Data centres need a server hard drive for databases that fetch many small records from all over the store. Waiting for the disk limits these machines, so the buyer wants a 3.5-inch drive turning at 15,000 rpm with a dual-port SAS plug. It is screwed into a carrier, pushed blind onto a backplane and left running. A power failure must not harm recorded data, and a drive knocked on its way to the rack must still work.

The drive fits the standard bay. Its 6-32 side threads lie 6.35 mm above the underside, 28.5, 70.1 and 130.1 mm from the plug end. Its 6-32 bottom threads lie in rows 95.25 mm apart, 41.28 and 85.73 mm from that end. The SFF-8482 plug has 29 contacts and sits 20.68 mm off centre. The backplane supplies 5 V and 12 V.

The maker is a large storage firm with clean rooms and electronics lines. It and its contractors can machine, mould, forge, extrude, stamp, cast, sinter, etch, plate, paint and weld. Specialists sell it bearings, motors, magnets, recording parts and chips.

| Target | Value |
|---|---|
| Yearly volume | 2,000,000 |
| Capacity | 250 GB or more |
| Average seek (a third of the stroke) | 4 ms at most |
| Width over the side threads | 101.6 ±0.25 mm |
| Length, height | 147 and 26.1 mm at most |
| Mass | 0.8 kg at most |
| Heat at work | 18 W at most |
| Cooling air | 5 to 55 °C, 1.5 m/s |
| Knocks, switched off | 300 g; 20,000 rad/s² in rotation |
| Duty | 5 years, day and night, 200 starts a year |
| Factory cost | 70 dollars at most |

## Design

**What 15,000 rpm asks for**

A turn takes 4 ms, so half a turn costs 2 ms on average. The seek is the part I can shorten. That means a light, strongly driven arm and a short stroke. The other hard limits are 18 W of heat in a closed box and a 300 g knock on everything that is clamped or parked.

**Small disks in a wide body**

The body would take 95 mm disks, but air drag grows with about the 4.6th power of diameter. A 95 mm disk drags some four times as much as a 70 mm one. If the small stack loses 4 W to air, the large one loses 16 W, nearly the whole allowance. I take 70 mm disks, 1.27 thick, of 150 GB each. Two give 300 GB. A third would add a disk and two heads to the cost without being needed.

The shroud is 71.8 mm across at the rim and tapers for casting. It leaves 0.56 mm at the lower disk's underside and 0.78 mm at the upper disk's top. A 1.5 mm aluminium separator calms the air in the 2.5 mm space between the disks, 0.5 mm from each.

**Holding the disks through a knock**

The motor is bought, with a fluid bearing for continuous duty. Its shaft is fixed: the motor's foot is bonded into the base and the shaft's top is screwed to the cover, so it is held at both ends. This rules out a single central clamp screw. Six M2 screws pull down a spring-steel clamp instead.

At 0.04 N m they press with about 500 N, or 350 to 650 N with friction scatter (an estimate, to be tested). Disks and ring weigh 25 g, so 300 g pushes them sideways with 74 N. With an assumed coefficient of 0.15, friction at flange and clamp holds 2 × 0.15 × 350 = 105 N. The clamp's web stays 0.4 mm above the hub, so all the screw force reaches the disks.

**A voice coil to swing four heads**

A stepper motor is cheaper but moves in steps and is far too slow. A linear voice coil needs rails and a heavier carriage. A rotary one needs only a pivot.

The pivot stands 41.7 mm from the spindle and the heads 32 mm from the pivot. A 28° swing takes them from radius 18.0 to 33.5 mm. At the inner end the head assembly clears the clamp by about 0.9 mm.

The coil has 135 turns between two magnets, with 0.5 mm of air on each side. With 14.5 mm of each leg in an assumed 0.6 T, 2.3 A gives 2 × 135 × 0.0145 × 0.6 × 2.3 = 5.4 N, or 0.12 N m at 22.75 mm. The moving parts are estimated at 20 g cm², so the arm accelerates at about 61,000 rad/s². A third of the stroke, 0.163 rad, then takes 2√(0.163/61,000) = 3.3 ms. Back-EMF and settling come on top.

Soft-steel yokes 2.5 mm thick close the magnetic circuit. Two pins locate the lower one.

**Where the heads go when power fails**

A ramp outside the disks avoids contact, but needs a precise moulding and a lifting tab on every head. These drives start only about 1,000 times in their life, so I park the heads on a landing zone beside the hub. The coasting motor supplies the current. The price is wear at each start.

Two small magnets draw a steel pin in the coil fork and hold the arm at the inner stop. I estimate 55 N mm. The rotary knock asks 2 × 10⁻⁶ × 20,000 = 40 N mm. Balance matters as much: without the 2.7 g weight opposite the coil, centred 10.6 mm from the pivot, a 300 g knock would turn the arm with 84 N mm and beat the latch. Rubber-sleeved pins end the swing.

**One casting, sealed from above**

The base is die-cast aluminium A380. Zinc casts well too, but the casting holds more than 50 cm³ of metal. Zinc would add at least 50 × (6.6 − 2.7) = 195 g and take a 0.68 kg drive past 0.8 kg. The casting is coated first and machined afterwards, so seats, corner pads, side pads and threads are bare and true. It needs draft, and hollows under its thick places.

The side pads are cast with stock and milled upright, 101.6 mm over both. With their draft left on, they would measure 101.30 mm at the upper edge of the threads' mouths, 0.05 below the limit. The disk end is drawn in by 0.5 mm, because at 147.0 mm about half the castings would be too long. That makes room for ±0.35 mm on the casting and for the 0.1 mm that the plug can shift on its screws. The wall there is still 2.6 mm thick.

A 0.6 mm stainless cover closes it with eleven screws. The soft gasket is moulded on and squeezed from 1.1 to 0.8 mm, or 27 %. Two 0.6 mm damping plates stiffen the cover. A small hole behind a filter equalises pressure, carbon takes up vapours, and two fibre filters clean the air that the disks pump round.

**Electronics outside the clean air**

The board hangs under the floor with all its parts facing the casting. Its screw heads end 0.2 mm above the underside. Rubber pads carry the two hot chips' heat into the aluminium. A sealed spring-contact block leads the signals through the floor. The board takes its 5 V straight from the backplane's 5 V pins; making it from the 12 V would need a converter.

**Processes for two million a year**

- **Arm block:** die-cast solid, then faced, bored and slit. Milling arms and fork from an extrusion would cost far more machine time, and the cost aim decides against it.
- **Yokes, separator, clamp, cover, swage plates and load beams:** stamped. Cover, clamp and upper yoke are pierced after forming, so that their holes stay true.
- **Spacer ring:** turned and ground on both faces, because it sets the disks parallel.
- **Filter housing, flex bracket and latch:** moulded.
- **Films, foam and thermal pads:** cut on steel-rule dies.
- **Bought:** motor, disks, pivot, sliders, flexures, magnets, coil, connectors, chips, pins and screws.

**Assembly, with a swing in the middle**

1. Press the locating pins and the inner stop into the bare base, wash it, and bond in the motor.
2. Stack lower disk, ring, separator and upper disk. Clamp the disks and balance with two pins.
3. Fit the lower yoke, one spacer and the latch, then the flex bracket, which is already soldered to the head stack's flex.
4. Lower the head stack beside the disks, 34° out, screw its pivot down from beneath, and swing the heads on with a comb.
5. Add the second spacer and the outer stop, which would have blocked that swing. The stop passes a clearance hole in the lower yoke.
6. Fit the upper yoke, filters and cover, then seals, insulator, board and labels.

**Check against the brief**

- **Capacity:** met, 300 GB against 250.
- **Seek:** to be tested, and doubtful in hot air; 3.3 ms before back-EMF and settling, but 3.7 ms with coil and magnets at the 83 °C worked out below. The coil's 5 Ω then become 6.3, so 12 V drives only 1.9 A, and the field is about 7 % weaker. That leaves 0.3 ms for back-EMF and settling; if they need more, the arm must be lighter or the magnets stronger.
- **Width:** met, 101.6 mm over the milled side pads; milling keeps well within ±0.25 mm.
- **Bay threads and plug:** met as drawn. Side threads are 6.35 mm up, 28.5, 70.1 and 130.1 mm from the plug end; bottom rows 95.25 mm apart, at 41.28 and 85.73 mm; the plug 20.68 mm off centre.
- **Length:** 146.5 mm as drawn, but not yet shown for the castings: 146.5 + 0.35 + 0.1 = 146.95 mm at worst, against 147. The foundry has to hold the ±0.35 mm, which die casting can do at this length.
- **Height:** met, 25.7 mm with label, against 26.1.
- **Mass:** met, 0.68 kg against 0.8.
- **Heat:** to be tested; 15 W estimated.
- **Air to 55 °C:** doubtful and to be tested. 15 W over 0.043 m² at about 12.5 W/m²K puts the case 28 K above the air, or 83 °C. Plain N45 magnets are usually rated to 80 °C, so all four are N45H, rated to 120 °C, which costs more. Motor, disks, heads and chips need their suppliers' rating for 83 °C too; failing that, the heat must fall or the buyer be asked for more air.
- **Knocks:** to be tested; clamp and latch hold on the estimated forces, heads and pivot are not worked out, and must be.
- **Power failure:** not shown. The coasting motor's current has to be worked out for the sweep to the landing zone, and a write cut short has to be tested.
- **Duty:** to be tested, above all wear in the landing zone.
- **Cost:** not costed; quotes must be summed against the 70 dollars. Two disks, the cast arm block and stamped parts serve it.
- **Volume:** the dies and moulds are chosen for it; the lines are to be tested.

Two more weak spots remain. The 12 V pins carry an estimated 3.0 A at the peak of a seek: 2.3 A for the coil and 8.2 / 12 = 0.7 A for the motor and its driver. The buyer has to say whether the backplane gives each drive that much. The plug's fine dimensions must still be checked against its supplier's drawing.

All these open points hold up the release. Two come first:

1. Settle the ±0.35 mm on the casting's length with the foundry before its die is cut.
2. Time the seek in 55 °C air, where the coil's own current takes it past 83 °C.

design.py (build123d, millimetres) builds the pieces and their assembly, and ends with product, the parts list, where each made piece names the folder of its shop programs. Its other words: bodies: what moves as one, the first standing still; joins: how the copies of a body hold; joints: a tree, each at 0 in the pose drawn; stops: copies that meet at the end of a range; cables: drawn only; order: each copy with the way it comes from, and how far; show: about six seconds of the product at work; flexes: a piece that bends as the hinge; part_of: the larger machine; yearly: how many are made in a year; spec: the ratings, loads, sizes and flows of such a product; turn: leaves its place by turning; tools: tool points with their payload. Part 1 of 2:

FILE: design.py
"""3.5-inch 15,000 rpm SAS hard drive. The plug end is +y; heights are above the underside."""
from math import atan2, cos, radians, sin, tan

from build123d import *


# Faces that mate with the bay (SFF-8301, 6-32 UNC) and the backplane (SFF-8323, plug SFF-8482)
WIDTH, LENGTH = 101.6, 147
UNC, M25, M2 = (3.5, 0.794, 2.7), (2.5, 0.45, 2.05), (2, 0.4, 1.6)  # diameter, pitch, tap drill
SIDE_Z, SIDE_Y = 6.35, [LENGTH / 2 - s for s in (28.5, 70.1, 130.1)]
FOOT_X, FOOT_Y = 95.25 / 2, [LENGTH / 2 - s for s in (41.28, 85.73)]
FOOT_HOLES = [(s * FOOT_X, y) for s in (-1, 1) for y in FOOT_Y]
PLUG_X, PLUG_W, PLUG_DEEP, TONGUE_W, TONGUE_T, CONTACT_T = 20.68, 42.73, 5.5, 33.39, 1.23, 0.2
CONTACTS = {**{f"S{i + 1}": (i - 12.5) * 1.27 for i in range(7)}, **{f"P{i + 1}": (i - 1.5) * 1.27 for i in range(15)}}
KEY_X, KEY_W, KEY_T = -4 * 1.27, 4.85, 2.25  # SFF-8482: the key stands out between S7 and P1, and port B lies in the tongue's flat back
PORT_B = {f"S{i + 8}": KEY_X + (i - 3) * 0.8 for i in range(7)}
FIRST_MATE = ("S1", "S4", "S7", "S8", "S11", "S14", "P3", "P4", "P5", "P6", "P7", "P10", "P12", "P13")
TIPS = {name: (x, -0.9 if name in FIRST_MATE else -1.4) for name, x in (CONTACTS | PORT_B).items()}
EARS, EAR_T = [(s * 19.8, -11.5) for s in (-1, 1)], 1.6  # two screws clamp board and plug to the base

# Base
RIM, PAD_Z, PAD_DEEP, OUTER_DRAFT, DRAFT = 23, 21.8, 6, 1, 2.5
DISK_END = 0.5 - LENGTH / 2  # drawn in for the casting's tolerance and the plug's play
SIDE_STOCK = 0.7  # at the side pads' foot; their draft leaves 0.3 at the top
CORNERS = [(-1, -1), (1, -1), (1, 1), (-1, 1)]
BAY_BOSSES = [(s * 46.8, y) for s in (-1, 1) for y in SIDE_Y + FOOT_Y]
UNDER, FLOOR, SEAT, ROOF, WELL_UNDER = 5.5, 8, 9, 19, 4
RAIL_X, RAIL_END, RAIL_RISE = 47.4, 54, 11
SPINDLE, PIVOT, SHROUD_D = (0, -27.8), (3.8, 13.7), 71.8
MOTOR_D, MOTOR_SEAT_D, MOTOR_SEAT = 30, 35, 6.7
SIDE_PADS = [(-52.3, 16.6, RIM - 0.5), (SIDE_Y[1], 9, 13.6), (47.5, 13, RIM - 0.5)]  # middle, length, top
PIN_D, PIN_DEEP, PIN_MOUTH, BAY_MOUTH = 2.3, 2, 3, 4.3
PIN_HOLES = [(68.9, 13.8), (63.8, 14.6), (FOOT_Y[0], 7.8), (-3, 6.6), (FOOT_Y[1], 7.8), (-65.8, 6.6)]  # y, z
LOCATORS = [(-42.3, -63.7), (40.5, 65.2)]
CAVITY = [(-28, -19.8, 2), (0, -40, 2), (10, -59, 2), (24, -63.7, 20), (41.4, -64.6, 12), (45.6, -47, 20), (40.2, -17.5, 8), (47.4, -4, 8),
          (47.4, 42, 12), (33.5, 63, 12), (-33.5, 63, 12), (-47.4, 42, 12), (-47.4, 5.8, 15)]
FENCE = [(27, -7, 1), (27, -47.3, 1), (32, -52.3, 1), (33, -50.5, 1), (38.6, -50.5, 2), (36.9, -22, 50), (35.3, -3.2, 1.5)]
WEDGE = [(9.3, 5.5, 0.6), (18, 2, 0.8), (17, 10.2, 1), (9.3, 8.3, 0.6)]  # its tip is blunted
WEDGE_TOP = 12.6  # the coil fork passes over it as the heads are swung on to the disks
EJECTOR_MARKS, SHELF_Y = [(32.8, -8.5), (34.8, -43.7)], 58.6
LEDGES = [[(19, 3), (29, -9), (33.3, -9), (33.3, 3)], [(-27, -2.6), (-34, -2.6), (-36, -14), (-29, -17)],
          [(21.5, -54.5), (27, -60), (33, -50.5), (26, -45)]]
LEDGE_PEGS = [(-30.3, -51.4), (31.6, -0.4)]
CORES = [  # hollows under the rim
    [(-RAIL_X, -1), (-45.2, -1), (-34.8, -14.5), (-38, -27.8), (-36.5, -38), (-33.5, -45), (-38.4, -50.5), (-27, -62.6), (-20.5, -60),
     (-12, -63.8), (0, -65.8), (12, -63.8), (24, -65.5), (31.5, -66.2), (31.5, -70.4), (-RAIL_X, -70.4)],
    [(38.2, -70.4), (38.2, -65.5), (44.5, -59), (RAIL_X, -59), (RAIL_X, -70.4)],
    [(-RAIL_X, 70.4), (RAIL_X, 70.4), (RAIL_X, 48.5), (44.8, 48.5), (33.8, 64.9), (-33.8, 64.9), (-44.8, 48.5), (-RAIL_X, 48.5)]]
SIDE_CORE, SIDE_CORE_TOP = [(42.9, -16.2), (RAIL_X, -16.2), (RAIL_X, -29), (44.1, -29)], 16.1
RIM_THREAD, BOARD_THREAD, LUG_THREAD, BAY_THREAD, FOOT_DRILL = 5.1, 4.5, 4.2, 4.5, 9  # depths
DOWEL_D, DOWEL_L, DOWEL_Z, DOWEL_PRESS, DOWEL_SLIP, DOWEL_HOLE = 2.5, 5, 6, 2.48, 2.52, 2.6  # pins stand on the step of a reamed hole
BRACKET_PINS, YOKE_PIN = [(-10.5, 24.3), (-36.5, 43)], (36.2, 24.7)
PILOT_D, PIVOT_SCREW_Z, PIVOT_SCREW_BORE = 3.6, 7.3, 6  # the pivot is screwed down from beneath
BREATHER, BREATHER_D, FEED, FEED_SIZE = (16.5, 48.5), 1, (-27, 39), (4.5, 15)  # hole and feed-through

# Cover: each rim screw with the way that its pocket opens
RIM_SCREWS = {(43.4, -67): (1, -1), (-26.3, -67): (0, -1), (47.2, -18.3): (1, 0), (-41.5, -17.2): (-1, 0),
              (47, 54.2): (1, 0), (-47, 54.2): (-1, 0), (0, 69.1): (0, 1)}
YOKE_SCREWS = [(29.3, 10.1), (-2.8, 35.5)]
COVER_T, COVER_W, COVER_L, COVER_CORNER, SEAL_GAP, SLOPE = 0.6, 100.4, 145.2, 7.5, 0.8, 40
DAMPER_T, FILM_T, POCKET_R, NOTCH_R, SEAL_D, SCREW_HOLE = 0.6, 0.1, 2.8, 4.9, 17, 2.9
SCREW_Z, DECK = RIM + COVER_T, RIM + SEAL_GAP + COVER_T
TOP = DECK + 2 * DAMPER_T
WINDOW = [(45.7, -14.5, 10), (45.7, 37, 6), (32.5, 59.5, 8), (-32.5, 59.5, 8), (-45.7, 37, 6), (-45.7, 1.5, 4), (-32, -14.5, 6)]
DIMPLES = [(27.3, -54.4), (-27.3, -54.4)]
GASKET_W, GASKET_H = 0.9, 1.1  # a soft bead of 20 Shore A, which takes 0.3 N/mm
GASKET = [(48.6, 42.2), (34.5, 64), (-34.5, 64), (-48.6, 42.2), (-48.6, 1), (-35.2, -14), (-38.4, -27), (-38.4, -52.5), (-29.3, -61.9),
          (-19.5, -61.9), (-12, -70), (37.6, -70), (37.7, -64.8), (46.8, -56.5), (46.8, -44), (41.6, -17.7), (48.6, -4.2)]
LABEL_W, LABEL_Y, CODE_LABEL, END_LABEL = 66, (65.3, -40.5, -54.6), (0, -62.4), (25.5, 12)

# Disk stack
DISK_D, DISK_BORE, DISK_T, RING_D, RING_H, FLANGE_Z = 70, 25, 1.27, 31, 2.5, 15.2
RING_BORE, RING_CHAMFER = DISK_BORE + 0.02, 0.2
DISK_Z = [FLANGE_Z + i * (DISK_T + RING_H) for i in range(2)]
RING_Z, STACK_Z = DISK_Z[0] + DISK_T, DISK_Z[1] + DISK_T
CLAMP_D, CLAMP_T, CLAMP_BORE, CLAMP_DISH, CLAMP_PCD, CLAMP_TURN = 32, 0.8, 11.3, 0.5, 21, 7
CLAMP_CREASE, CLAMP_BEAD, CLAMP_LIP, CLAMP_WINDOW_R = 13, (14.7, 15.1), 30, 9.4  # the web stays flat to beyond the screws' heads
# The web never meets the hub, so all of the screws' pull goes through the disks, whatever the stack's height
CLAMP_PRELOAD = 0.1  # six screws at 0.04 N m put 500 N on the disks, which springs the bead this far
CLAMP_Z, HUB_TOP = STACK_Z - CLAMP_PRELOAD, STACK_Z
TRIM_D, TRIM_L = 1.5, 4  # two pins balance the spun stack; their lengths, and which of six holes they take, are chosen for each drive
SEPARATOR_T, SEPARATOR_BORE, SEPARATOR_D = 1.5, 42, 69
LEDGE_Z = RING_Z + (RING_H - SEPARATOR_T) / 2
LUG_R, LUG_ANGLES, SMALL_HOLE = 38.5, (45, 146, 225, 315), 2.3

# Actuator, in its own frame: the pivot at the origin, the coil toward +x
ARM_ANGLE, SWING, MERGE = 48.7, (-16, 12), -34  # at the last angle the arms are clear of the disks
PLATE_T, BEAM_T, DIMPLE_H, FLEXURE_T, SLIDER_T, FLYING = 0.2, 0.05, 0.04, 0.04, 0.23, 0.02
SLIDER_DROP = PLATE_T + BEAM_T + DIMPLE_H + FLEXURE_T
ARM_T = RING_H - 2 * (SLIDER_DROP + SLIDER_T + FLYING)
ARM_DRAFT, PIVOT_D, SWAGE_X, SWAGE_D, HEAD_X, SKIRT_D, SKIRT_Z = 2, 8, -20.8, 2.2, -32, 11, 9.4
ARM_Z = [DISK_Z[0] - RING_H / 2 + i * (DISK_T + RING_H) for i in range(3)]
HEAD_SIDES = [(ARM_Z[i] + s * ARM_T / 2, s) for i, s in ((0, 1), (1, -1), (1, 1), (2, -1))]  # an arm's face, and the way it looks
ARM_LOW, ARM_TOP = ARM_Z[0] - ARM_T / 2, ARM_Z[2] + ARM_T / 2
BODY_TOP, TIP_TOP, TIP_X = ARM_TOP + 0.25, ARM_TOP - 0.2, -17.4
ROOT_R, ROOT_ANGLES = 6, (204, 232)  # the gaps' floors face the spindle at the two ends of the swing
HIP, FLANK, FORK_FLANK = (5.5, 7.7), 15, 21
ARM_HOLES, ARM_HOLE_D, ARM_HOLE_DEEP = [(-5.2, 2.2), (3.7, 5.3)], 1.55, 3
FORK_T, PRONG_L, PRONG_W, TAG_D, TAG_L, TAG_HOLE, TAG_BOSS, TAG_INSET = 2, (26, 22), 2.6, 2.5, 3, 2.6, 4.8, 2.2
WEIGHT_T, WEIGHT_L = 4, 16.3  # it balances the coil within 0.5 g mm
COIL_Z, COIL_T, COIL = 16.5, 2.4, [(10, -7, 4.5), (28.3, -14, 4.5), (30.7, -5, 15), (30.7, 5, 15), (28.3, 14, 4.5), (10, 7, 4.5)]
HOOK_T, HOOK_R, HOOK_ANGLE, HOOK_START, HOOK_LEGS, FLEX_T, FLEX_Z = 0.5, 1, 155, -9.5, (10.2, 3.5), 0.12, (14, 21)

# Suspension, from its swage hole; the disk lies toward -z
COLLAR_D, COLLAR_H, HINGE, JOGGLE = SWAGE_D - 0.04, 0.4, (-4.2, -5.3), (-9, -9.6)
DIMPLE, DIMPLE_R = (HEAD_X - SWAGE_X, 0), 0.3  # a spherical dome in the flexure's tongue, over the slider's middle
RAIL, RAIL_R, RAIL_ANGLE, RAIL_LEG = [(HINGE[1] - 0.2, 1.3), (-10.9, 0.3)], 0.2, 75, 0.15

# Voice-coil motor
YOKE_T, YOKE_R, YOKE_TOP, YOKE_WEST, YOKE_SOUTH, YOKE_EAST, YOKE_NORTH = 2.5, 1.5, 24, -9.2, 4, 40.6, 50.7
YOKE_LEG_Y, YOKE_LEG_X = 29.5, 19.2
YOKE_THROAT = [(YOKE_LEG_X, 9, 2), (17.2, 12.5, 3), (16.8, 19.5, 3), (11, 21, 1.5), (9.5, 27.2, 3), (-1.5, 27.3, 2), (-4, YOKE_LEG_Y, 2)]
YOKE_POCKET_D, YOKE_WAYS, YOKE_BOLT_D, YOKE_HOLE_D = 11, [(0, -1), (-1, 0)], 3.6, 2.6
YOKE_HOLES = [(21.6, 45.4), YOKE_PIN, (21.6, 10.2), (-2.6, 47.7)]
MAGNET_T, MAGNET_R, MAGNET_SPAN = 3.3, (15.5, 30), (7, 87)
STOP_PIN_L, STOP_REACH, STOP_D, SLEEVE_BORE, SLEEVE_L = 18, (24, 20.5), 4.5, 2.2, 8.5
LATCH_PEGS, LATCH_PEG_D, LATCH_T, LATCH_MAGNET = [(25, 46), (32, 41.5)], 3, 1.5, (5, 3)
LATCH_LEAD = 3.4  # degrees by which the magnets lead the parked tag
SPACER_AF, SPACER_STUD, SPACER_THREAD, YOKE_GAP = 4.5, 5.5, 6, YOKE_TOP - SEAT - 2 * YOKE_T
SPACER_L = RIM - SEAT - 2 * YOKE_T

# Flex bracket and filters
BRACKET_T, BRACKET_SCREWS, BRACKET_PEGS, PEG_D = 2, [(-24, 54.7), (-37, 23)], [(-15.2, 47.5), (-28, 23.5)], 3
BRACKET_TOP, HOUSING_Z, HOUSING_WALL = SEAT + BRACKET_T, (12.8, TOP - COVER_T - 1), 1.2
FOAM_T, HOUSING_PAD, THIRD_FOOT = 1.5, (-26.5, 36), (-37, 37)  # a pad under the cover presses the housing on to three feet
HOUSING = [(-10.8, 51.7, 3), (-31, 51.7, 2), (-39.3, 38, 4), (-36.6, 17, 4), (-35.3, 5, 1.6), (-16.5, 12.4, 1.6), (-20.8, 17, 6),
           (-20.8, 28, 6), (-14.9, 39.5, 1.5), (-10.8, 40.5, 2)]
PILLOW_L, PILLOW_Z, PILLOWS = 21, (14, 24), [((35, -57.5), 90), ((-21, 6), 35)]

# Board
BOARD_Z, BOARD_T, BOARD_END = 1.7, 1.2, LENGTH / 2 - PLUG_DEEP
BOARD_TOP = BOARD_Z + BOARD_T
BOARD = [(-42.5, -8), (-33, -24), (33, -24), (42.5, -8), (42.5, 52), (44.5, 55), (44.5, BOARD_END), (-42.5, BOARD_END)]
BOARD_BOSSES, BOARD_SEATS = [(-29, -18), (29, -18), (-33.5, 56), (-0.5, 23.5)], [(-27, 23.8), (30.5, 35)]  # the seats also carry bracket and yoke
BOARD_SCREWS, PLUG_SCREWS = BOARD_BOSSES + BOARD_SEATS, [(PLUG_X + x, LENGTH / 2 + y) for x, y in EARS]
BOARD_R, BOARD_HOLE, FEED_PINS = 2, 2.7, [(x, (i - 4.5) * 1.27) for x in (1, -1) for i in range(10)]
CONTROLLER, CONTROLLER_SIZE, DRIVER, DRIVER_SIZE, MOTOR_PINS = (15, 29), (17, 17, 1.7), (-14, 8), (10, 10, 1.2), (0, -18)


def polar(r, angle, about=(0, 0)):
    return about[0] + r * cos(radians(angle)), about[1] + r * sin(radians(angle))


def swung(point, swing=0):
    """Where a point of the actuator lies in the drive."""
    return tuple(Vector(PIVOT) + Vector(point).rotate(Axis.Z, ARM_ANGLE + swing))[:2]


def on_prong(along, inward, side=1):
    """A point of the coil fork, measured from the hip along a prong's outer flank."""
    x, y = polar(inward, FORK_FLANK - 90, polar(along, FORK_FLANK, HIP))
    return x, side * y


def mirrored(half):
    return [(x, -y, *r) for x, y, *r in half] + half[::-1]


def outline(corners, radius=0):
    """A polygon with round corners; a third number is that corner's own radius."""
    with BuildSketch() as sketch:
        with BuildLine():
            FilletPolyline(*[c[:2] for c in corners], radius=[c[2] if c[2:] else radius for c in corners], close=True)
        make_face()
    face = sketch.face()
    return face if face.normal_at().Z > 0 else -face


def disc(d, at=(0, 0)):
    with BuildSketch() as sketch, Locations(at):
        Circle(d / 2)
    return sketch.face()


def pad(length, width, radius, at=(0, 0), angle=0):
    with BuildSketch() as sketch, Locations(at):
        RectangleRounded(length, width, radius, rotation=angle)
    return sketch.face()


def prism(faces, z0, z1, draft=0, mode=Mode.ADD, blend=0):
    """Extrudes one face or several from z0 to z1, narrowing by the draft, and blends the far edge."""
    solids = []
    for face in faces if isinstance(faces, list) else [faces]:
        solid = Solid.extrude(face, (0, 0, abs(z1 - z0)))
        if draft:
            solid = solid.draft(solid.faces().sort_by(Axis.Z)[1:-1], Plane.XY, draft)
        if blend:
            solid = solid.fillet(blend, solid.faces().sort_by(Axis.Z)[-1].edges())
        solids.append((solid if z1 > z0 else solid.mirror(Plane.XY)).moved(Pos(0, 0, z0)))
    add(solids, mode=mode)


def cut(faces, z0, z1, draft=0, blend=0):
    prism(faces, z0, z1, draft, Mode.SUBTRACT, blend)


def grown(face, by):
    return Face(face.outer_wire().offset_2d(by))


def discs(d, points):
    return [disc(d, at) for at in points]


def sharp(sketch):
    """The corners of a sketch's outline that are not rounded yet."""
    edges = sketch.face().outer_wire().order_edges()
    return [sketch.vertices().sort_by_distance(b @ 0)[0] for a, b in zip(edges, [*edges[1:], edges[0]]) if (a % 1).get_angle(b % 0) > 5]


def drill_depth(thread, depth):
    return round(depth + 1.6 * thread[1], 1)


def tapped(places, thread, depth, drilled=None):
    with Locations(*places):
        CounterBoreHole(thread[2] / 2, thread[0] / 2, depth, drilled or drill_depth(thread, depth))


def level(points, z, down=False):
    return [Pos(*p, z) * Rot(180 * down, 0, 0) for p in points]


LUGS = [polar(LUG_R, a, SPINDLE) for a in LUG_ANGLES]
STOPS = [swung(on_prong(reach, -STOP_D / 2, side), swing) for side, reach, swing in zip((-1, 1), STOP_REACH, SWING)]
TAG = on_prong(PRONG_L[0], TAG_INSET, -1)
LATCH_AT = swung(TAG, SWING[1] + LATCH_LEAD)
SEAT_HOLES, DOWELS = [*YOKE_SCREWS, *BRACKET_SCREWS], [*BRACKET_PINS, YOKE_PIN]
SEATS = [*SEAT_HOLES, *STOPS, *DOWELS, *BOARD_SEATS]
WELLS = [PIVOT, *YOKE_SCREWS]
COVER_HOLES = [*RIM_SCREWS, SPINDLE, *WELLS]
BEAM = mirrored([(DIMPLE[0] - 0.5, RAIL[1][1], 0.2), RAIL[1], RAIL[0], (HINGE[0], RAIL[0][1], 0.2), (-3.6, 2.2, 0.3), (2.4, 2.2, 0.5)])
BEAM_WINDOW = mirrored([(HINGE[1], 0.85), (-2.2, 0.85)])
FLEXURE = mirrored([(-12.3, 0.95, 0.4), (-10.1, 0.95, 0.3), (-9.8, 0.5, 0.1), (-5.5, 1.1, 0.2)])
GIMBAL = mirrored([(-10.5, 0.4), (-12, 0.4), (-12, 0.8), (-10.2, 0.8)])
ON_ARM = Pos(*PIVOT) * Rot(0, 0, ARM_ANGLE)
ON_FLANK = Pos(*polar(-0.25, FLANK + 90, HIP)) * Rot(0, 0, FLANK)


def base_underside(stock=0):
    """The room under the casting: board recess, cores, and the rise of the rails toward the plug"""
    with BuildPart() as room:
        with BuildSketch(Plane.YZ):
            Polygon((RAIL_END, 0), (LENGTH, 0), (LENGTH, RAIL_RISE), (LENGTH / 2, RAIL_RISE))
        extrude(amount=WIDTH, both=True)
        prism(pad(2 * RAIL_X, LENGTH + 3.8, 1.5, (0, 5)), 0, UNDER, DRAFT, blend=0.6)
        prism([outline(core, 1.4) for core in CORES], 0, ROOF, DRAFT, blend=0.5)
        cut([pad(6.8, 7.6, 2.5, at) for at in BAY_BOSSES], ROOF, 0, 1.5)
        cut(discs(6, RIM_SCREWS), ROOF, RIM - 7.5, DRAFT)
        prism(outline(SIDE_CORE, 1.3), 0, SIDE_CORE_TOP, OUTER_DRAFT, blend=0.6)
        cut(disc(MOTOR_SEAT_D + 6, SPINDLE), UNDER, WELL_UNDER, 30)
        cut(discs(6.8, PLUG_SCREWS), ROOF, BOARD_TOP + EAR_T - stock, 1.5)
        cut(pad(8, 4, 1, polar(3, 214, PLUG_SCREWS[1]), 34), ROOF, UNDER + 1, 1.5)
        cut(discs(6.4, BOARD_SCREWS), UNDER, BOARD_TOP - stock, 5)
    return room.part

def base_chamber(stock=0):
    """The sealed room, with its shroud, air channel, ledges and seats."""
    slot = PILLOWS[0][0]
    with BuildPart() as room:
        prism(outline(CAVITY), RIM, FLOOR, DRAFT, blend=1)
        prism(pad(13.5, 14, 3, polar(LUG_R - 2.1, 222.5, SPINDLE), 43), RIM, LEDGE_Z - 1, DRAFT)
        cut(outline(FENCE), FLOOR, RIM - 0.5, 1.5)
        prism(discs(3.8, EJECTOR_MARKS), RIM, RIM - 0.7, DRAFT)
        prism(pad(2, PILLOW_L + 0.4, 0.6, slot), RIM, PILLOW_Z[0], 2)
        cut(pad(3.4, PILLOW_L + 4, 1, slot), FLOOR, PILLOW_Z[0], DRAFT)
        cut(outline(WEDGE), FLOOR, WEDGE_TOP, 1.5)
        cut(pad(WIDTH, 10, 2, (0, SHELF_Y + 5)), FLOOR, SEAT + 2, DRAFT, blend=1)
        cut([outline(ledge, 2) for ledge in LEDGES], FLOOR, LEDGE_Z - 1, 1.5)
        cut(discs(5.4, LUGS), LEDGE_Z - 1, LEDGE_Z + stock, 10)
        cut(discs(2.6, LEDGE_PEGS), LEDGE_Z - 1, LEDGE_Z - 0.2, 10)
        cut([pad(6.6, 7.2, 2.5, at) for at in BAY_BOSSES], FLOOR, 11.5, DRAFT)
        prism(disc(SHROUD_D, SPINDLE), RIM, FLOOR, DRAFT, blend=0.6)
        cut([*discs(5.8, SEATS), disc(7.8, PIVOT)], FLOOR, SEAT + stock, 10)
        cut(discs(6.4, BOARD_BOSSES), FLOOR, SEAT + 0.5, 10)
        cut(disc(6.4, PLUG_SCREWS[0]), FLOOR, SEAT + 2, 10)
        prism(disc(MOTOR_SEAT_D - 2 * stock, SPINDLE), FLOOR, MOTOR_SEAT + stock, 5 * bool(stock))
        prism(disc(MOTOR_D - 1.5 * stock, SPINDLE), FLOOR, WELL_UNDER, DRAFT * bool(stock))
        prism(pad(FEED_SIZE[0] + 1, FEED_SIZE[1] + 1, 1, FEED), FLOOR, UNDER, DRAFT)
    return room.part

def cast_base(stock=0):
    """The casting, with stock on the faces that are milled. The rim has corner pads, notches, two cones and two marking fields."""
    with BuildPart() as base:
        prism(pad(WIDTH - 0.5, LENGTH / 2 - DISK_END, 2, (0, (LENGTH / 2 + DISK_END) / 2)), 0, RIM, OUTER_DRAFT)
        for y, length, top in SIDE_PADS:
            prism(pad(WIDTH + 2 * SIDE_STOCK, length, 0.5, (0, y)), 0, top, OUTER_DRAFT)
        if not stock:  # the side pads are milled upright
            cut([pad(10, LENGTH, 1, (s * (WIDTH / 2 + 5), 0)) for s in (-1, 1)], -1, RIM)
        cut([pad(20, 2 * PAD_DEEP, 1, (sx * WIDTH / 2, sy * LENGTH / 2), -45 * sx * sy) for sx, sy in CORNERS], RIM, PAD_Z + stock, 5)
        cut([pad(14, 4, 0.6, (sx * 37, sy * LENGTH / 2)) for sx, sy in CORNERS], RIM, PAD_Z + 0.6, 5)
        cut([pad(5, 2.6, 0.6, (sx * 37.8, max(sy * LENGTH / 2, DISK_END))) for sx, sy in CORNERS], RIM, 20.5, 5)
        cut(discs(8.4, [(sx * (WIDTH / 2 + 1.4), sy * 59.2) for sx, sy in CORNERS]), RIM, 20, 5)
        cut(pad(11, 1.8, 0.8, (0, LENGTH / 2)), RIM, UNDER, OUTER_DRAFT)
        cut(discs(7.4, LOCATORS), RIM, RIM - 1.5, 50)
        cut([pad(13, 5.2, 1, (x, 68.3)) for x in (-19.2, 19.2)], RIM, RIM - 0.3, 20)
        add([base_underside(stock), base_chamber(stock)], mode=Mode.SUBTRACT)
    return base.part


def side_x(y, z):
    """Half the base's width at a place on its side."""
    on_pad = any(abs(y - middle) < length / 2 and z < top for middle, length, top in SIDE_PADS)
    return WIDTH / 2 - (not on_pad) * (0.25 + z * tan(radians(OUTER_DRAFT)))


def on_sides(holes):
    return [Pos(s * side_x(y, z), y, z) * Rot(0, s * 90, 0) for s in (-1, 1) for y, z in holes]


def make_base():
    mounts = on_sides([(y, SIDE_Z) for y in SIDE_Y])
    with BuildPart() as base:
        add(cast_base())
        tapped(level(RIM_SCREWS, RIM), M25, RIM_THREAD)
        tapped(level(BOARD_SCREWS, BOARD_TOP, True) + level(PLUG_SCREWS, BOARD_TOP + EAR_T, True), M25, BOARD_THREAD)
        tapped(level(LUGS, LEDGE_Z), M2, LUG_THREAD)
        tapped(level(FOOT_HOLES, 0, True), UNC, BAY_THREAD, FOOT_DRILL)
        tapped(mounts, UNC, BAY_THREAD)
        with Locations(*mounts):
            CounterSinkHole(UNC[0] / 2, BAY_MOUTH / 2, 1, 90)
        with Locations(*on_sides(PIN_HOLES)):
            CounterSinkHole(PIN_D / 2, PIN_MOUTH / 2, PIN_DEEP, 90)
        # These go through the floor, and the insulator seals them
        cut([*discs(M25[0], SEAT_HOLES), *discs(M25[2], STOPS + DOWELS), disc(PILOT_D, PIVOT)], SEAT, UNDER)
        cut([disc(DOWEL_SLIP, STOPS[0]), *discs(DOWEL_PRESS, [STOPS[1], *DOWELS])], SEAT, DOWEL_Z)
        cut(disc(PIVOT_SCREW_BORE, PIVOT), UNDER, PIVOT_SCREW_Z)
        cut(disc(BREATHER_D, BREATHER), UNDER, FLOOR)
    return base.part


def cover_outline(inset=0):
    x, y, c = COVER_W / 2 - inset, COVER_L / 2 - inset, COVER_CORNER
    with BuildSketch() as sketch:
        add(outline(mirrored([(-x, y - c), (c - x, y), (x - c, y), (x, y - c)]), 3))
        add(pad(5.6, 1.6, 0.5, polar(0.4, 225, (c / 2 - x, c / 2 - y)), -45), mode=Mode.SUBTRACT)  # notch in one corner
    return sketch.face()


def pocket(at, way, r):
    reach = 14
    return pad(2 * r + reach * abs(way[0]), 2 * r + reach * abs(way[1]), r - 0.02, (at[0] + way[0] * reach / 2, at[1] + way[1] * reach / 2))


def cover_form(t):
    """All that lies under the cover's top face (t = 0), or under its lower face (t = its thickness)."""
    shift, run = t * tan(radians(SLOPE / 2)), 1 / tan(radians(SLOPE))
    mouth = POCKET_R + SEAL_GAP * run + shift
    with BuildPart() as form:
        prism(pad(WIDTH + 40, LENGTH + 40, 5), RIM - 10, DECK - t)
        prism(grown(outline(WINDOW), -0.8 - shift), DECK - t, TOP - t, 90 - SLOPE)
        cut([pocket(at, way, mouth) for at, way in RIM_SCREWS.items()] + [disc(2 * mouth, SPINDLE)], DECK - t, SCREW_Z - t, 90 - SLOPE)
        prism(discs(7.4 - 2 * shift, DIMPLES), DECK - t, DECK + 0.8 - t, 90 - SLOPE)
        cut(discs(2 * (mouth + (TOP - DECK) * run), WELLS), TOP - t, SCREW_Z - t, 90 - SLOPE)  # under the seals
        for end, radius in ((-1, 2 * COVER_T - t), (0, COVER_T + t)):  # the top of each slope, then its foot
            slopes = [f for f in form.faces().filter_by(lambda f: f.geom_type in (GeomType.PLANE, GeomType.CONE)) if 0.3 < f.normal_at().Z < 0.95]
            fillet([f.edges().sort_by(Axis.Z)[end] for f in slopes], radius)
        cut(discs(SEAL_D + 0.6, WELLS), TOP - t, TOP - FILM_T - t, 60)
    return form.part


def make_cover():
    with BuildPart() as cover:
        prism(cover_outline(), RIM - 1, TOP + 1)
        add(cover_form(0), mode=Mode.INTERSECT)
        add(cover_form(COVER_T), mode=Mode.SUBTRACT)
        with Locations(*level(COVER_HOLES, TOP)):
            Hole(SCREW_HOLE / 2)
    return cover.part


def make_damping_plate():
    with BuildPart() as plate:
        with BuildSketch() as sketch:
            add(cover_outline(0.3))
            add([pocket(at, way, NOTCH_R) for at, way in RIM_SCREWS.items()], mode=Mode.SUBTRACT)
            fillet(sharp(sketch), 1)
            add([outline(WINDOW), disc(2 * NOTCH_R, SPINDLE), *[disc(8.4, at) for at in DIMPLES]], mode=Mode.SUBTRACT)
        extrude(amount=DAMPER_T)
    return plate.part


def make_gasket():
    path = outline(GASKET, 3)
    with BuildPart() as gasket:
        prism(grown(path, GASKET_W / 2), 0, -GASKET_H)
        cut(grown(path, -GASKET_W / 2), 0, -GASKET_H)
        fillet(gasket.faces().sort_by(Axis.Z)[0].edges(), 0.35)
    return gasket.part


def film(face, thickness=FILM_T):
    with BuildPart() as sheet:
        prism(face, 0, thickness)
    return sheet.part


def make_label():
    x, (head, shoulder, nose) = LABEL_W / 2, LABEL_Y
    with BuildSketch() as sketch:
        with BuildLine():
            Polyline((x, shoulder), (x, head), (-x, head), (-x, shoulder))
            ThreePointArc((-x, shoulder), (0, nose), (x, shoulder))
        make_face()
        fillet(sketch.vertices(), 2.5)
    return film(sketch.face())


def make_code_label():
    return film(pad(7, 6.6, 1.5))


def make_end_label():
    return film(pad(30, 7.2, 1.5))


def make_screw_seal():
    return film(disc(SEAL_D))


def make_screw(thread, length, head_d, head_h):
    """Six-lobe wafer head."""
    with BuildPart() as screw:
        prism(disc(head_d), 0, head_h, blend=0.3)
        prism(disc(thread[0]), 0, -length)
        chamfer(screw.edges().sort_by(Axis.Z)[0], 0.25)
        with BuildSketch(Plane.XY.offset(head_h)):
            Circle(0.37 * thread[0])
            with PolarLocations(0.37 * thread[0], 6):
                Circle(0.11 * thread[0])
        extrude(amount=-0.7 * head_h, mode=Mode.SUBTRACT)
    return screw.part


def make_motor_stator():
    """Bracket, windings and fixed shaft."""
    with BuildPart() as stator:
        prism(disc(MOTOR_D - 0.04), WELL_UNDER + 0.5, MOTOR_SEAT)
        prism(disc(MOTOR_SEAT_D - 0.3), MOTOR_SEAT, FLOOR + 0.3)
        prism(disc(17), FLOOR, 15)
        prism(disc(5), 15, RIM)
        with Locations((0, 0, RIM)):
            Hole(M25[0] / 2, 5.5)
    return stator.part


def make_motor_hub():
    with BuildPart() as hub:
        prism(disc(RING_D), FLOOR + 0.6, FLANGE_Z)
        prism(disc(DISK_BORE - 0.04), FLANGE_Z, HUB_TOP)
        prism(disc(CLAMP_BORE - 0.1), STACK_Z, STACK_Z + 1.8, blend=0.4)
        cut(disc(17.4), FLOOR, 15.1)
        cut(disc(5.1), 15, RIM)
        with Locations((0, 0, HUB_TOP)):
            with PolarLocations(CLAMP_PCD / 2, 6):
                Hole(M2[0] / 2, 5.2)
            with PolarLocations(CLAMP_WINDOW_R, 6, 30):
                Hole(TRIM_D / 2 + 0.025, TRIM_L)
    return hub.part


def make_disk():
    with BuildPart() as disk:
        prism(disc(DISK_D), 0, DISK_T)
        Hole(DISK_BORE / 2)
        chamfer(disk.edges().filter_by(GeomType.CIRCLE), 0.15)
    return disk.part


def make_spacer_ring():
    with BuildPart() as ring:
        prism(disc(RING_D), 0, RING_H)
        Hole(RING_BORE / 2)
        chamfer(ring.edges().filter_by(GeomType.CIRCLE), RING_CHAMFER)
    return ring.part


def clamp_face(t, r0, r1, dish=CLAMP_DISH, cone=0, lip=CLAMP_LIP):
    """Section of the clamp's lower face (t = 0) or upper face: a flat web under the screws, a bead on the disk, a raised lip."""
    shift, rise = t * tan(atan2(dish, CLAMP_BEAD[0] - CLAMP_CREASE) / 2), tan(radians(lip))
    crease, heel, toe = CLAMP_CREASE + shift, CLAMP_BEAD[0] + shift, CLAMP_BEAD[1] - t * tan(radians(lip / 2))
    return [(r0, dish + t + (crease - r0) * tan(radians(cone))), (crease, dish + t), (heel, t), (toe, t), (r1, t + (r1 - toe) * rise)]


def clamp_slots():
    with BuildSketch() as slots:
        with PolarLocations(CLAMP_WINDOW_R, 6, 30):
            SlotOverall(3, 2)
        with PolarLocations(0, 6, 30):
            SlotArc(Edge.make_circle(12.4, start_angle=-13, end_angle=13), 1)
    return slots.sketch


def make_disk_clamp():
    with BuildPart() as clamp:
        with BuildSketch(Plane.XZ):
            Polygon(*clamp_face(0, CLAMP_BORE / 2, CLAMP_D / 2), *clamp_face(CLAMP_T, CLAMP_BORE / 2, CLAMP_D / 2)[::-1])
        revolve()
        with PolarLocations(CLAMP_PCD / 2, 6):
            Hole(SMALL_HOLE / 2)
        extrude(clamp_slots(), 2, mode=Mode.SUBTRACT)
    return clamp.part


def make_separator():
    with BuildPart() as separator:
        with BuildSketch() as sketch:
            Circle(SEPARATOR_D / 2)
            Circle(SEPARATOR_BORE / 2, mode=Mode.SUBTRACT)
            Polygon((0, 0), polar(60, LUG_ANGLES[0]), (0, 90), polar(60, LUG_ANGLES[1]), mode=Mode.SUBTRACT)
            with Locations(*[Rot(0, 0, angle) * Pos(LUG_R - 3, 0) for angle in LUG_ANGLES]):
                SlotOverall(12, 6)
            fillet(sharp(sketch), 1)
            with Locations(*[polar(LUG_R, angle) for angle in LUG_ANGLES]):
                Circle(SMALL_HOLE / 2, mode=Mode.SUBTRACT)
        extrude(amount=SEPARATOR_T)
    return separator.part


def cast_arm(stock=0):
    """The arm block before its gaps are slit; it parts in the coil's plane."""
    comb = outline(mirrored([(SWAGE_X - 2.6, 2.5, 1.9), (TIP_X, 2.5, 5), (-4.5, 5.1, 5), (*HIP, 0.6)]))
    prongs = [[(HIP[0] - 3, s * (HIP[1] - 1.5), 0.5), (HIP[0], s * HIP[1], 0.5), (*on_prong(length, 0, s), 1), (*on_prong(length, PRONG_W, s), 1),
               (*on_prong(length - 6, PRONG_W + 2, s), 0.5)] for s, length in zip((-1, 1), PRONG_L)]
    window = outline(mirrored([(-15.5, 1.1, 1), (-7.6, 2, 1.6)]))
    with BuildPart() as arm:
        prism(disc(SKIRT_D), ARM_LOW, SKIRT_Z, ARM_DRAFT)
        for s, face, end in ((1, BODY_TOP + stock, BODY_TOP + stock), (-1, ARM_LOW, SKIRT_Z)):
            prism([comb, pad(2, 4, 0.6, (-6.5, 4))], COIL_Z, face, ARM_DRAFT)
            prism(outline(prongs[0] + prongs[1][::-1]), COIL_Z, COIL_Z + s * FORK_T / 2, ARM_DRAFT)
            prism(disc(TAG_BOSS, TAG), COIL_Z, COIL_Z + s * TAG_L / 2, ARM_DRAFT)  # the tag is bonded flush with both faces
            cut([window, grown(outline(COIL), 0.05)], COIL_Z, end, -ARM_DRAFT)
            cut(disc(TAG_HOLE, TAG), COIL_Z, COIL_Z + s * TAG_L / 2, -DRAFT)  # cored from both halves: the prong would not bear a drill
            cut(disc(PIVOT_D - 3.5 * stock), COIL_Z, end, -DRAFT * bool(stock))
        cut(disc(PIVOT_D + 0.4), SKIRT_Z, SKIRT_Z + 0.8, 30)  # the boring tool runs out here
    return arm.part


def make_arm_block():
    with BuildPart() as arm:
        add(cast_arm())
        first, last = ROOT_ANGLES
        root = outline([polar(30, first - 90, polar(ROOT_R, first)), (*polar(ROOT_R / cos(radians(last - first) / 2), (first + last) / 2), ROOT_R),
                        polar(30, last + 90, polar(ROOT_R, last)), polar(90, (first + last) / 2)])
        for z in ARM_Z:  # gaps for the disks, and the step above the top arm
            cut(root, z + ARM_T / 2, z + DISK_T + RING_H - ARM_T / 2)
        cut(pad(10, 10, 1, (TIP_X - 5, 0)), TIP_TOP, BODY_TOP)
        cut(ON_FLANK * pad(HOOK_LEGS[0] + 3, 3, 1.49, (HOOK_START + HOOK_LEGS[0] / 2, 1.5)), FLEX_Z[0], BODY_TOP)  # seat of the flex hook
        cut(disc(SWAGE_D, (SWAGE_X, 0)), BODY_TOP, ARM_LOW)
        cut(discs(ARM_HOLE_D, ARM_HOLES), BODY_TOP, BODY_TOP - ARM_HOLE_DEEP)
    return arm.part


def make_balance_weight():
    """It is bonded under the lowest arm, against the skirt."""
    with BuildPart() as weight:
        prism(outline([(-SKIRT_D / 2, -4.6), (-WEIGHT_L, -2.3), (-WEIGHT_L, 4.2), (-SKIRT_D / 2, 5.5)], WEIGHT_T / 2), 0, WEIGHT_T)
    return weight.part


def make_pivot_shaft():
    """Tapped at both ends; its pilot stands in the base's reamed hole."""
    with BuildPart() as shaft:
        prism(disc(PILOT_D - 0.02), SEAT, PIVOT_SCREW_Z + 0.4, blend=0.2)
        prism(disc(6), SEAT, SEAT + 0.7)
        prism(disc(4.6), SEAT, RIM)
        with Locations(*level([(0, 0)], RIM), *level([(0, 0)], PIVOT_SCREW_Z + 0.4, True)):
            Hole(M25[0] / 2, 5.5)
    return shaft.part


def make_pivot_sleeve():
    """Bonded into the arm block on the bench, with its flange against the milled face."""
    with BuildPart() as sleeve:
        prism(disc(PIVOT_D - 0.04), BODY_TOP, SEAT + 1, blend=0.4)
        prism(disc(9.4), BODY_TOP, BODY_TOP + 0.3)
        cut(disc(4.7), SKIRT_Z, RIM)
    return sleeve.part


def make_coil():
    with BuildPart() as coil:
        prism(outline(COIL), -COIL_T / 2, COIL_T / 2)
        cut(grown(outline(COIL), -3.8), -COIL_T, COIL_T)
    return coil.part


def make_swage_plate():
    """z = 0 lies on the arm. The collar slips into the arm's hole, and a ball then widens it until it grips."""
    with BuildPart() as plate:
        prism(outline(mirrored([(HINGE[0], 2), (HINGE[0] + 0.9, 2.9), (2.8, 2.9)]), 0.5), 0, -PLATE_T)
        prism(disc(COLLAR_D), 0, COLLAR_H)
        cut([disc(COLLAR_D - PLATE_T), pad(1.1, 3.4, 0.3, (-3, 0))], -PLATE_T, COLLAR_H)
    return plate.part

def make_load_beam():
    """The window leaves two hinge legs, which are the spring. Edge rails keep the rest straight, and the tip presses on the flexure's dimple."""
    root, tip = (Vector(*end, -BEAM_T / 2) for end in RAIL)
    with BuildPart() as beam:
        prism(outline(BEAM), 0, -BEAM_T)
        with BuildSketch(Plane(root, (root - tip).cross(Vector(0, 0, -1)), root - tip)):
            with BuildLine():
                bend = JernArc((0, 0), (1, 0), RAIL_R + BEAM_T / 2, RAIL_ANGLE)
                PolarLine(bend @ 1, RAIL_LEG, RAIL_ANGLE)
            trace(line_width=BEAM_T)
        extrude(amount=(tip - root).length, dir=tip - root)
        mirror(about=Plane.XZ)
        cut([outline(BEAM_WINDOW, 0.2), disc(SWAGE_D)], -1, 1)
    return beam.part


def make_flexure():
    """The gimbal: on two thin outriggers its tongue pitches and rolls about its dimple, with under 1 uN m a degree. Half its thickness is steel."""
    top = [(0, 0), (JOGGLE[0], 0), (JOGGLE[1], -DIMPLE_H), (-14, -DIMPLE_H)]
    with BuildPart() as flexure:
        with BuildSketch(Plane.XZ):
            Polygon(*top, *[(x, z - FLEXURE_T) for x, z in top[::-1]])
        extrude(amount=2, both=True)
        prism(outline(FLEXURE), -1, 1, mode=Mode.INTERSECT)
        cut(outline(GIMBAL, 0.15), -1, 1)
        with Locations(Pos(*DIMPLE, -DIMPLE_R) * Rot(90, 0, 0)):
            Sphere(DIMPLE_R)
            Sphere(DIMPLE_R - FLEXURE_T, mode=Mode.SUBTRACT)
        cut(disc(3 * DIMPLE_R, DIMPLE), -DIMPLE_H - FLEXURE_T, -1)
    return flexure.part


def make_slider():
    with BuildPart() as slider:
        Box(1.25, 0.7, SLIDER_T, align=(Align.CENTER, Align.CENTER, Align.MAX))
    return slider.part


def hook_line(lift, tail):
    """A line that follows the inside of the flex hook, lifted off its face."""
    with BuildLine() as line:
        leg = PolarLine((HOOK_START, HOOK_T + lift), HOOK_LEGS[0], 0)
        bend = JernArc(leg @ 1, leg % 1, HOOK_R - lift, HOOK_ANGLE)
        PolarLine(bend @ 1, tail, direction=bend % 1)
    return line.wire()


def make_flex_hook():
    with BuildPart() as hook:
        with BuildSketch(Plane.XY.offset(FLEX_Z[0])):
            trace(hook_line(-HOOK_T / 2, HOOK_LEGS[1]), HOOK_T)
        extrude(amount=FLEX_Z[1] - FLEX_Z[0])
    return hook.part


def flex_line():
    """From the arm through its free loop to the wall of the bracket."""
    with BuildLine() as line:
        start = hook_line(FLEX_T / 2, 11).moved(ON_ARM * ON_FLANK)
        add(start)
        loop = JernArc(start @ 1, start % 1, 6.2, 60 - ARM_ANGLE - FLANK - HOOK_ANGLE)
        end = PolarLine(loop @ 1, 11, direction=loop % 1)
    return line.wire(), Pos(end @ 0.5) * Rot(0, 0, 60)

def make_flex():
    line, wall = flex_line()
    with BuildPart() as flex:
        with BuildSketch(Plane.XY.offset(FLEX_Z[0])):
            trace(line, FLEX_T)
        extrude(amount=FLEX_Z[1] - FLEX_Z[0])
        with Locations(wall * Pos(0, 0, BRACKET_TOP)):  # tail to the feed-through
            Box(8, FLEX_T, 4, align=(Align.CENTER, Align.CENTER, Align.MIN))
            with Locations((0, -FLEX_T / 2)):
                Box(8, 13, FLEX_T, align=(Align.CENTER, Align.MIN, Align.MIN))
        prism(pad(FEED_SIZE[0] + 2, FEED_SIZE[1] + 2, 1, FEED), BRACKET_TOP, BRACKET_TOP + FLEX_T)
    return flex.part


def make_chip(size):
    with BuildPart() as chip:
        Box(*size, align=(Align.CENTER, Align.CENTER, Align.MIN))
    return chip.part


def upper_yoke_outline(west, south):
    """The plate, with its legs reaching out to these lines."""
    return [(west, YOKE_LEG_Y, 0), (west, YOKE_NORTH, 0), (31, YOKE_NORTH, 5), (YOKE_EAST, 35, 5), (YOKE_EAST, south, 0), (YOKE_LEG_X, south, 0), *YOKE_THROAT]


def yoke_form(t):
    """All that lies within the upper yoke's outer face (t = 0), or its inner face (t = its thickness). Two pockets take the cover's screw wells."""
    mouth = YOKE_POCKET_D / 2 + t * tan(radians(22.5))
    with BuildPart() as form:
        for top in (YOKE_TOP, RIM):
            with BuildPart() as block, Locations((YOKE_WEST + t, YOKE_SOUTH + t, top - t)):
                Box(70, 70, top - t, align=(Align.MIN, Align.MIN, Align.MAX))
                folds = block.faces().sort_by(Axis.Z)[-1].edges()
                fillet([folds.sort_by(Axis.X)[0], folds.sort_by(Axis.Y)[0]], YOKE_R + YOKE_T - t)
            if top > RIM:
                cut([pocket(at, way, mouth) for at, way in zip(YOKE_SCREWS, YOKE_WAYS)], top - t, RIM - t, 45)
    return form.part


def make_upper_yoke():
    with BuildPart() as yoke:
        prism(outline(upper_yoke_outline(YOKE_WEST, YOKE_SOUTH)), SEAT + YOKE_T, YOKE_TOP)
        add(yoke_form(0), mode=Mode.INTERSECT)
        add(yoke_form(YOKE_T), mode=Mode.SUBTRACT)
        cut(discs(YOKE_BOLT_D, YOKE_SCREWS) + discs(YOKE_HOLE_D, YOKE_HOLES + STOPS), YOKE_TOP, SEAT + YOKE_T)
    return yoke.part


def make_lower_yoke():
    """Two pins locate it. The outer stop drops in once it is screwed down, and so has a clearance hole"""
    with BuildPart() as yoke:
        with BuildSketch():
            add(outline([(YOKE_WEST, 29), (YOKE_WEST, YOKE_NORTH), (31, YOKE_NORTH, 5), (YOKE_EAST, 35, 5), (YOKE_EAST, 14, 5), (42.6, 10, 4), (39, -2, 2),
                         (34.2, -2, 2), (34, YOKE_SOUTH), (YOKE_LEG_X, YOKE_SOUTH), (17.2, 12.5, 3), (16.8, 19.5, 3), (11, 21), (9.5, 28, 3), (2, 29, 5)], 1.3))
            for points, d in (([*YOKE_SCREWS, STOPS[0]], SCREW_HOLE), ([STOPS[1], YOKE_PIN], DOWEL_HOLE), (LATCH_PEGS, LATCH_PEG_D)):
                with Locations(*points):
                    Circle(d / 2, mode=Mode.SUBTRACT)
        extrude(amount=YOKE_T)
    return yoke.part


def make_magnet():
    with BuildPart() as magnet:
        with BuildSketch(Plane.XZ):
            with Locations((MAGNET_R[0], 0)):
                Rectangle(MAGNET_R[1] - MAGNET_R[0], MAGNET_T, align=Align.MIN)
        revolve(revolution_arc=MAGNET_SPAN[1] - MAGNET_SPAN[0])
        fillet(magnet.edges().filter_by(Axis.Z), 1.5)
    return magnet.part


def make_pin(d, length, ends=0.2):
    with BuildPart() as pin:
        prism(disc(d), 0, length)
        chamfer(pin.edges().filter_by(GeomType.CIRCLE), ends)
    return pin.part


def make_stop_sleeve():
    with BuildPart() as sleeve:
        prism(disc(STOP_D), 0, SLEEVE_L)
        cut(disc(SLEEVE_BORE), 0, SLEEVE_L)
    return sleeve.part


def make_latch():
    """It holds one magnet on the lower yoke (z = 0), and its post props the upper yoke, which carries the other.
    Both are magnetised like the nearest voice-coil pole, and draw the arm's tag on to the inner stop with 55 N mm."""
    d, height = LATCH_MAGNET
    with BuildPart() as latch:
        prism(outline([(20, 44), (29.5, 33.5), (39.8, 34.5), (39.8, 44.5, 3), (33, 44.5), (27, 50.5), (20, 50.5)], 2), 0, LATCH_T)
        cut(outline([(35.3, 38.5), (38.6, 37), (38.6, 43.2), (35.3, 43.2)], 1), 0, LATCH_T)
        prism(disc(d + 2.2, LATCH_AT), 0, height - 0.3, 1)
        cut(disc(d + 0.1, LATCH_AT), 0, height)
        prism(disc(LATCH_PEG_D, LATCH_PEGS[0]), LATCH_T, YOKE_GAP, 1)
        prism(discs(LATCH_PEG_D - 0.15, LATCH_PEGS), 0, -2.2)
    return latch.part


def make_yoke_spacer():
    """Its stud screws the lower yoke to the base; its top carries the upper yoke and takes a screw from the cover."""
    with BuildPart() as spacer:
        prism(disc(1.18 * SPACER_AF), 0, SPACER_L)
        chamfer(spacer.edges().filter_by(GeomType.CIRCLE), 0.1 * SPACER_AF)
        with BuildSketch():
            RegularPolygon(SPACER_AF / 2, 6, major_radius=False)
        extrude(amount=SPACER_L, mode=Mode.INTERSECT)
        prism(disc(M25[0]), 0, -SPACER_STUD, blend=0.25)
        cut(disc(M25[0]), SPACER_L, SPACER_L - SPACER_THREAD)
    return spacer.part


def make_flex_bracket():
    with BuildPart() as bracket:
        prism(outline([(-10.2, 58), (-28, 58), (-30.5, 52), (-40.5, 47), (-40.5, 19), (-7, 19), (-7, 26.5), (-10.2, 29)], 2), SEAT, BRACKET_TOP)
        prism(pad(11, 2, 0.5).moved(flex_line()[1] * Pos(0, -1 - FLEX_T / 2)), BRACKET_TOP, FLEX_Z[1], 0.5)
        for at in BRACKET_PEGS:
            prism(disc(PEG_D - 0.1, at), BRACKET_TOP, BRACKET_TOP + 2.5)
        for at in BRACKET_SCREWS:
            cut(disc(SCREW_HOLE, at), SEAT, BRACKET_TOP)
        cut([disc(DOWEL_HOLE, BRACKET_PINS[0]), pad(DOWEL_HOLE + 0.6, DOWEL_HOLE, 1.29, BRACKET_PINS[1], -36)], SEAT, BRACKET_TOP)
        cut(pad(FEED_SIZE[0] + 0.1, FEED_SIZE[1] + 0.1, 0.5, FEED), SEAT, BRACKET_TOP)
    return bracket.part


def make_feed_through():
    """The contacts' springs push its collar against the bracket."""
    with BuildPart() as block:
        prism(pad(*FEED_SIZE, 0.5), BOARD_TOP + 0.6, BRACKET_TOP)
        prism(pad(FEED_SIZE[0] + 1, FEED_SIZE[1] + 1, 1), SEAT - 0.7, SEAT)
        with Locations(*level(FEED_PINS, BOARD_TOP)):
            Box(0.5, 0.3, 0.6, align=(Align.CENTER, Align.CENTER, Align.MIN))
    return block.part


def make_feed_gasket():
    with BuildPart() as gasket:
        prism(pad(FEED_SIZE[0] + 7.4, FEED_SIZE[1] + 7.4, 3), 0, FOAM_T)
        cut(pad(FEED_SIZE[0] + 1.2, FEED_SIZE[1] + 1.2, 1), 0, FOAM_T)
    return gasket.part


def housing_well():
    """The five-sided well over one of the housing's feet."""
    with BuildPart() as well:
        prism(outline([polar(2.9, 72 * i + 10, BRACKET_PEGS[0]) for i in range(5)], 0.8), HOUSING_Z[1], BRACKET_TOP + 4.2, 0.6)
    return well.part


def make_filter_housing():
    """A hood for the carbon, on three feet, with a cradle for one pillow filter."""
    (low, top), (at, angle), wall = HOUSING_Z, PILLOWS[1], HOUSING_WALL
    with BuildPart() as housing:
        prism(outline(HOUSING), low, top, 0.6)
        prism(outline([(-22, 10.5), polar(PILLOW_L / 2 + 1, angle, at), (-12.5, 13.6), (-19.5, 14.5)], 0.4), low, PILLOW_Z[1], 0.6)
        for rib in (pad(4, 1.2, 0.5, (-37.6, 17)), pad(4, 1.2, 0.5, (-37, 10.3)), pad(1.2, 4, 0.5, (-38.7, 9), -15)):
            prism(rib, low, top, 0.6)
        cut(grown(outline(HOUSING), -wall), low, top - wall, 0.6)
        prism(pad(PILLOW_L + 2, 2, 0.5, at, angle), low, PILLOW_Z[0])
        for s in (-1, 1):
            prism(pad(3.7, 3.7, 1, polar(s * PILLOW_L / 2, angle, at), angle), low, PILLOW_Z[1], 0.6)
        cut(pad(PILLOW_L + 0.4, 1.5, 0.4, at, angle), PILLOW_Z[1], PILLOW_Z[0], 0.6)
        for peg, d in zip(BRACKET_PEGS, (7.6, 5.6)):
            prism(disc(d, peg), top - wall, BRACKET_TOP, 0.6)
            cut(disc(PEG_D, peg), BRACKET_TOP, BRACKET_TOP + 3)
        prism(pad(3, 1.6, 0.5, THIRD_FOOT), top - wall, BRACKET_TOP, 0.6)
        cut(disc(PEG_D, BRACKET_PEGS[1]), BRACKET_TOP + 3, top - wall, 0.6)
        add(housing_well(), mode=Mode.SUBTRACT)
    return housing.part


def make_housing_pad():
    return film(pad(10, 14, 2), FOAM_T)


def make_pillow_filter():
    with BuildPart() as pillow:
        with BuildSketch():
            Ellipse(PILLOW_L / 2 - 1.8, 1.5)
            Rectangle(PILLOW_L, 1.8)
        extrude(amount=PILLOW_Z[1] - PILLOW_Z[0])
    return pillow.part


def make_board():
    with BuildPart() as board:
        prism(outline(BOARD, BOARD_R), 0, BOARD_T)
        with Locations(*BOARD_SCREWS, *PLUG_SCREWS):
            Hole(BOARD_HOLE / 2)
    return board.part


def make_insulator():
    with BuildPart() as sheet:
        with BuildSketch():
            add(outline([(-41.5, -6.5), (41.5, -6.5), (41.5, 51.5), (-15, 53), (-19, 59), (-29.3, 59), (-29.3, 51.5), (-41.5, 51.5)], 2))
            add([pad(17.5, 17.5, 1, CONTROLLER), pad(11, 11, 1, DRIVER), pad(6.5, 17, 1.5, FEED)], mode=Mode.SUBTRACT)
            add([*discs(7, BOARD_SCREWS[-3:]), disc(3, BREATHER)], mode=Mode.SUBTRACT)
        extrude(amount=FILM_T)
    return sheet.part


def make_controller_thermal_pad():
    return film(pad(CONTROLLER_SIZE[0] - 1, CONTROLLER_SIZE[1] - 1, 1), 1.2)


def make_driver_thermal_pad():
    return film(pad(DRIVER_SIZE[0] - 1, DRIVER_SIZE[1] - 1, 1), 1.8)


def make_plug():
    """SFF-8482 plug; y = 0 is the drive's end, z = 0 the board's top."""
    with BuildPart() as plug:
        prism(pad(PLUG_W, 2.5, 0.3, (0, -PLUG_DEEP - 1.25)), 0, 3.1)
        for s in (-1, 1):  # guide channels for blind mating
            prism(pad(3, PLUG_DEEP, 0.01, (s * (PLUG_W / 2 - 1.5), -PLUG_DEEP / 2)), TONGUE_T / 2 - 2, TONGUE_T / 2 + 2)
            cut(outline([(s * 18, -5), (s * 19.6, -5), (s * 19.6, -1.2), (s * 20.6, 0.1), (s * 18, 0.1)], 0.1), TONGUE_T / 2 - 1.1, TONGUE_T / 2 + 1.1)
        for x, width, low in ((0, TONGUE_W, 0), (KEY_X, KEY_W, TONGUE_T - KEY_T)):  # tongue and key, with their lead-in
            with BuildSketch(Plane.YZ.offset(x)):
                Polygon((-PLUG_DEEP, low), (-0.7, low), (-0.4, low + 0.3), (-0.4, TONGUE_T - 0.3), (-0.7, TONGUE_T), (-PLUG_DEEP, TONGUE_T))
            extrude(amount=width / 2, both=True)
        for x, y in EARS:
            prism(pad(6, 8.5, 1.5, (x, y + 1.25)), 0, EAR_T)
            cut(disc(BOARD_HOLE, (x, y)), 0, EAR_T)
        add([Pos(TIPS[name]) * (make_port_contact() if name in PORT_B else make_contact()) for name in TIPS], mode=Mode.SUBTRACT)
    return plug.part


def make_contact():
    with BuildPart() as contact:
        for width, length in ((0.84, 5), (0.5, 9)):  # blade and solder tail
            Box(width, length, CONTACT_T, align=(Align.CENTER, Align.MAX, Align.MIN))
    return contact.part
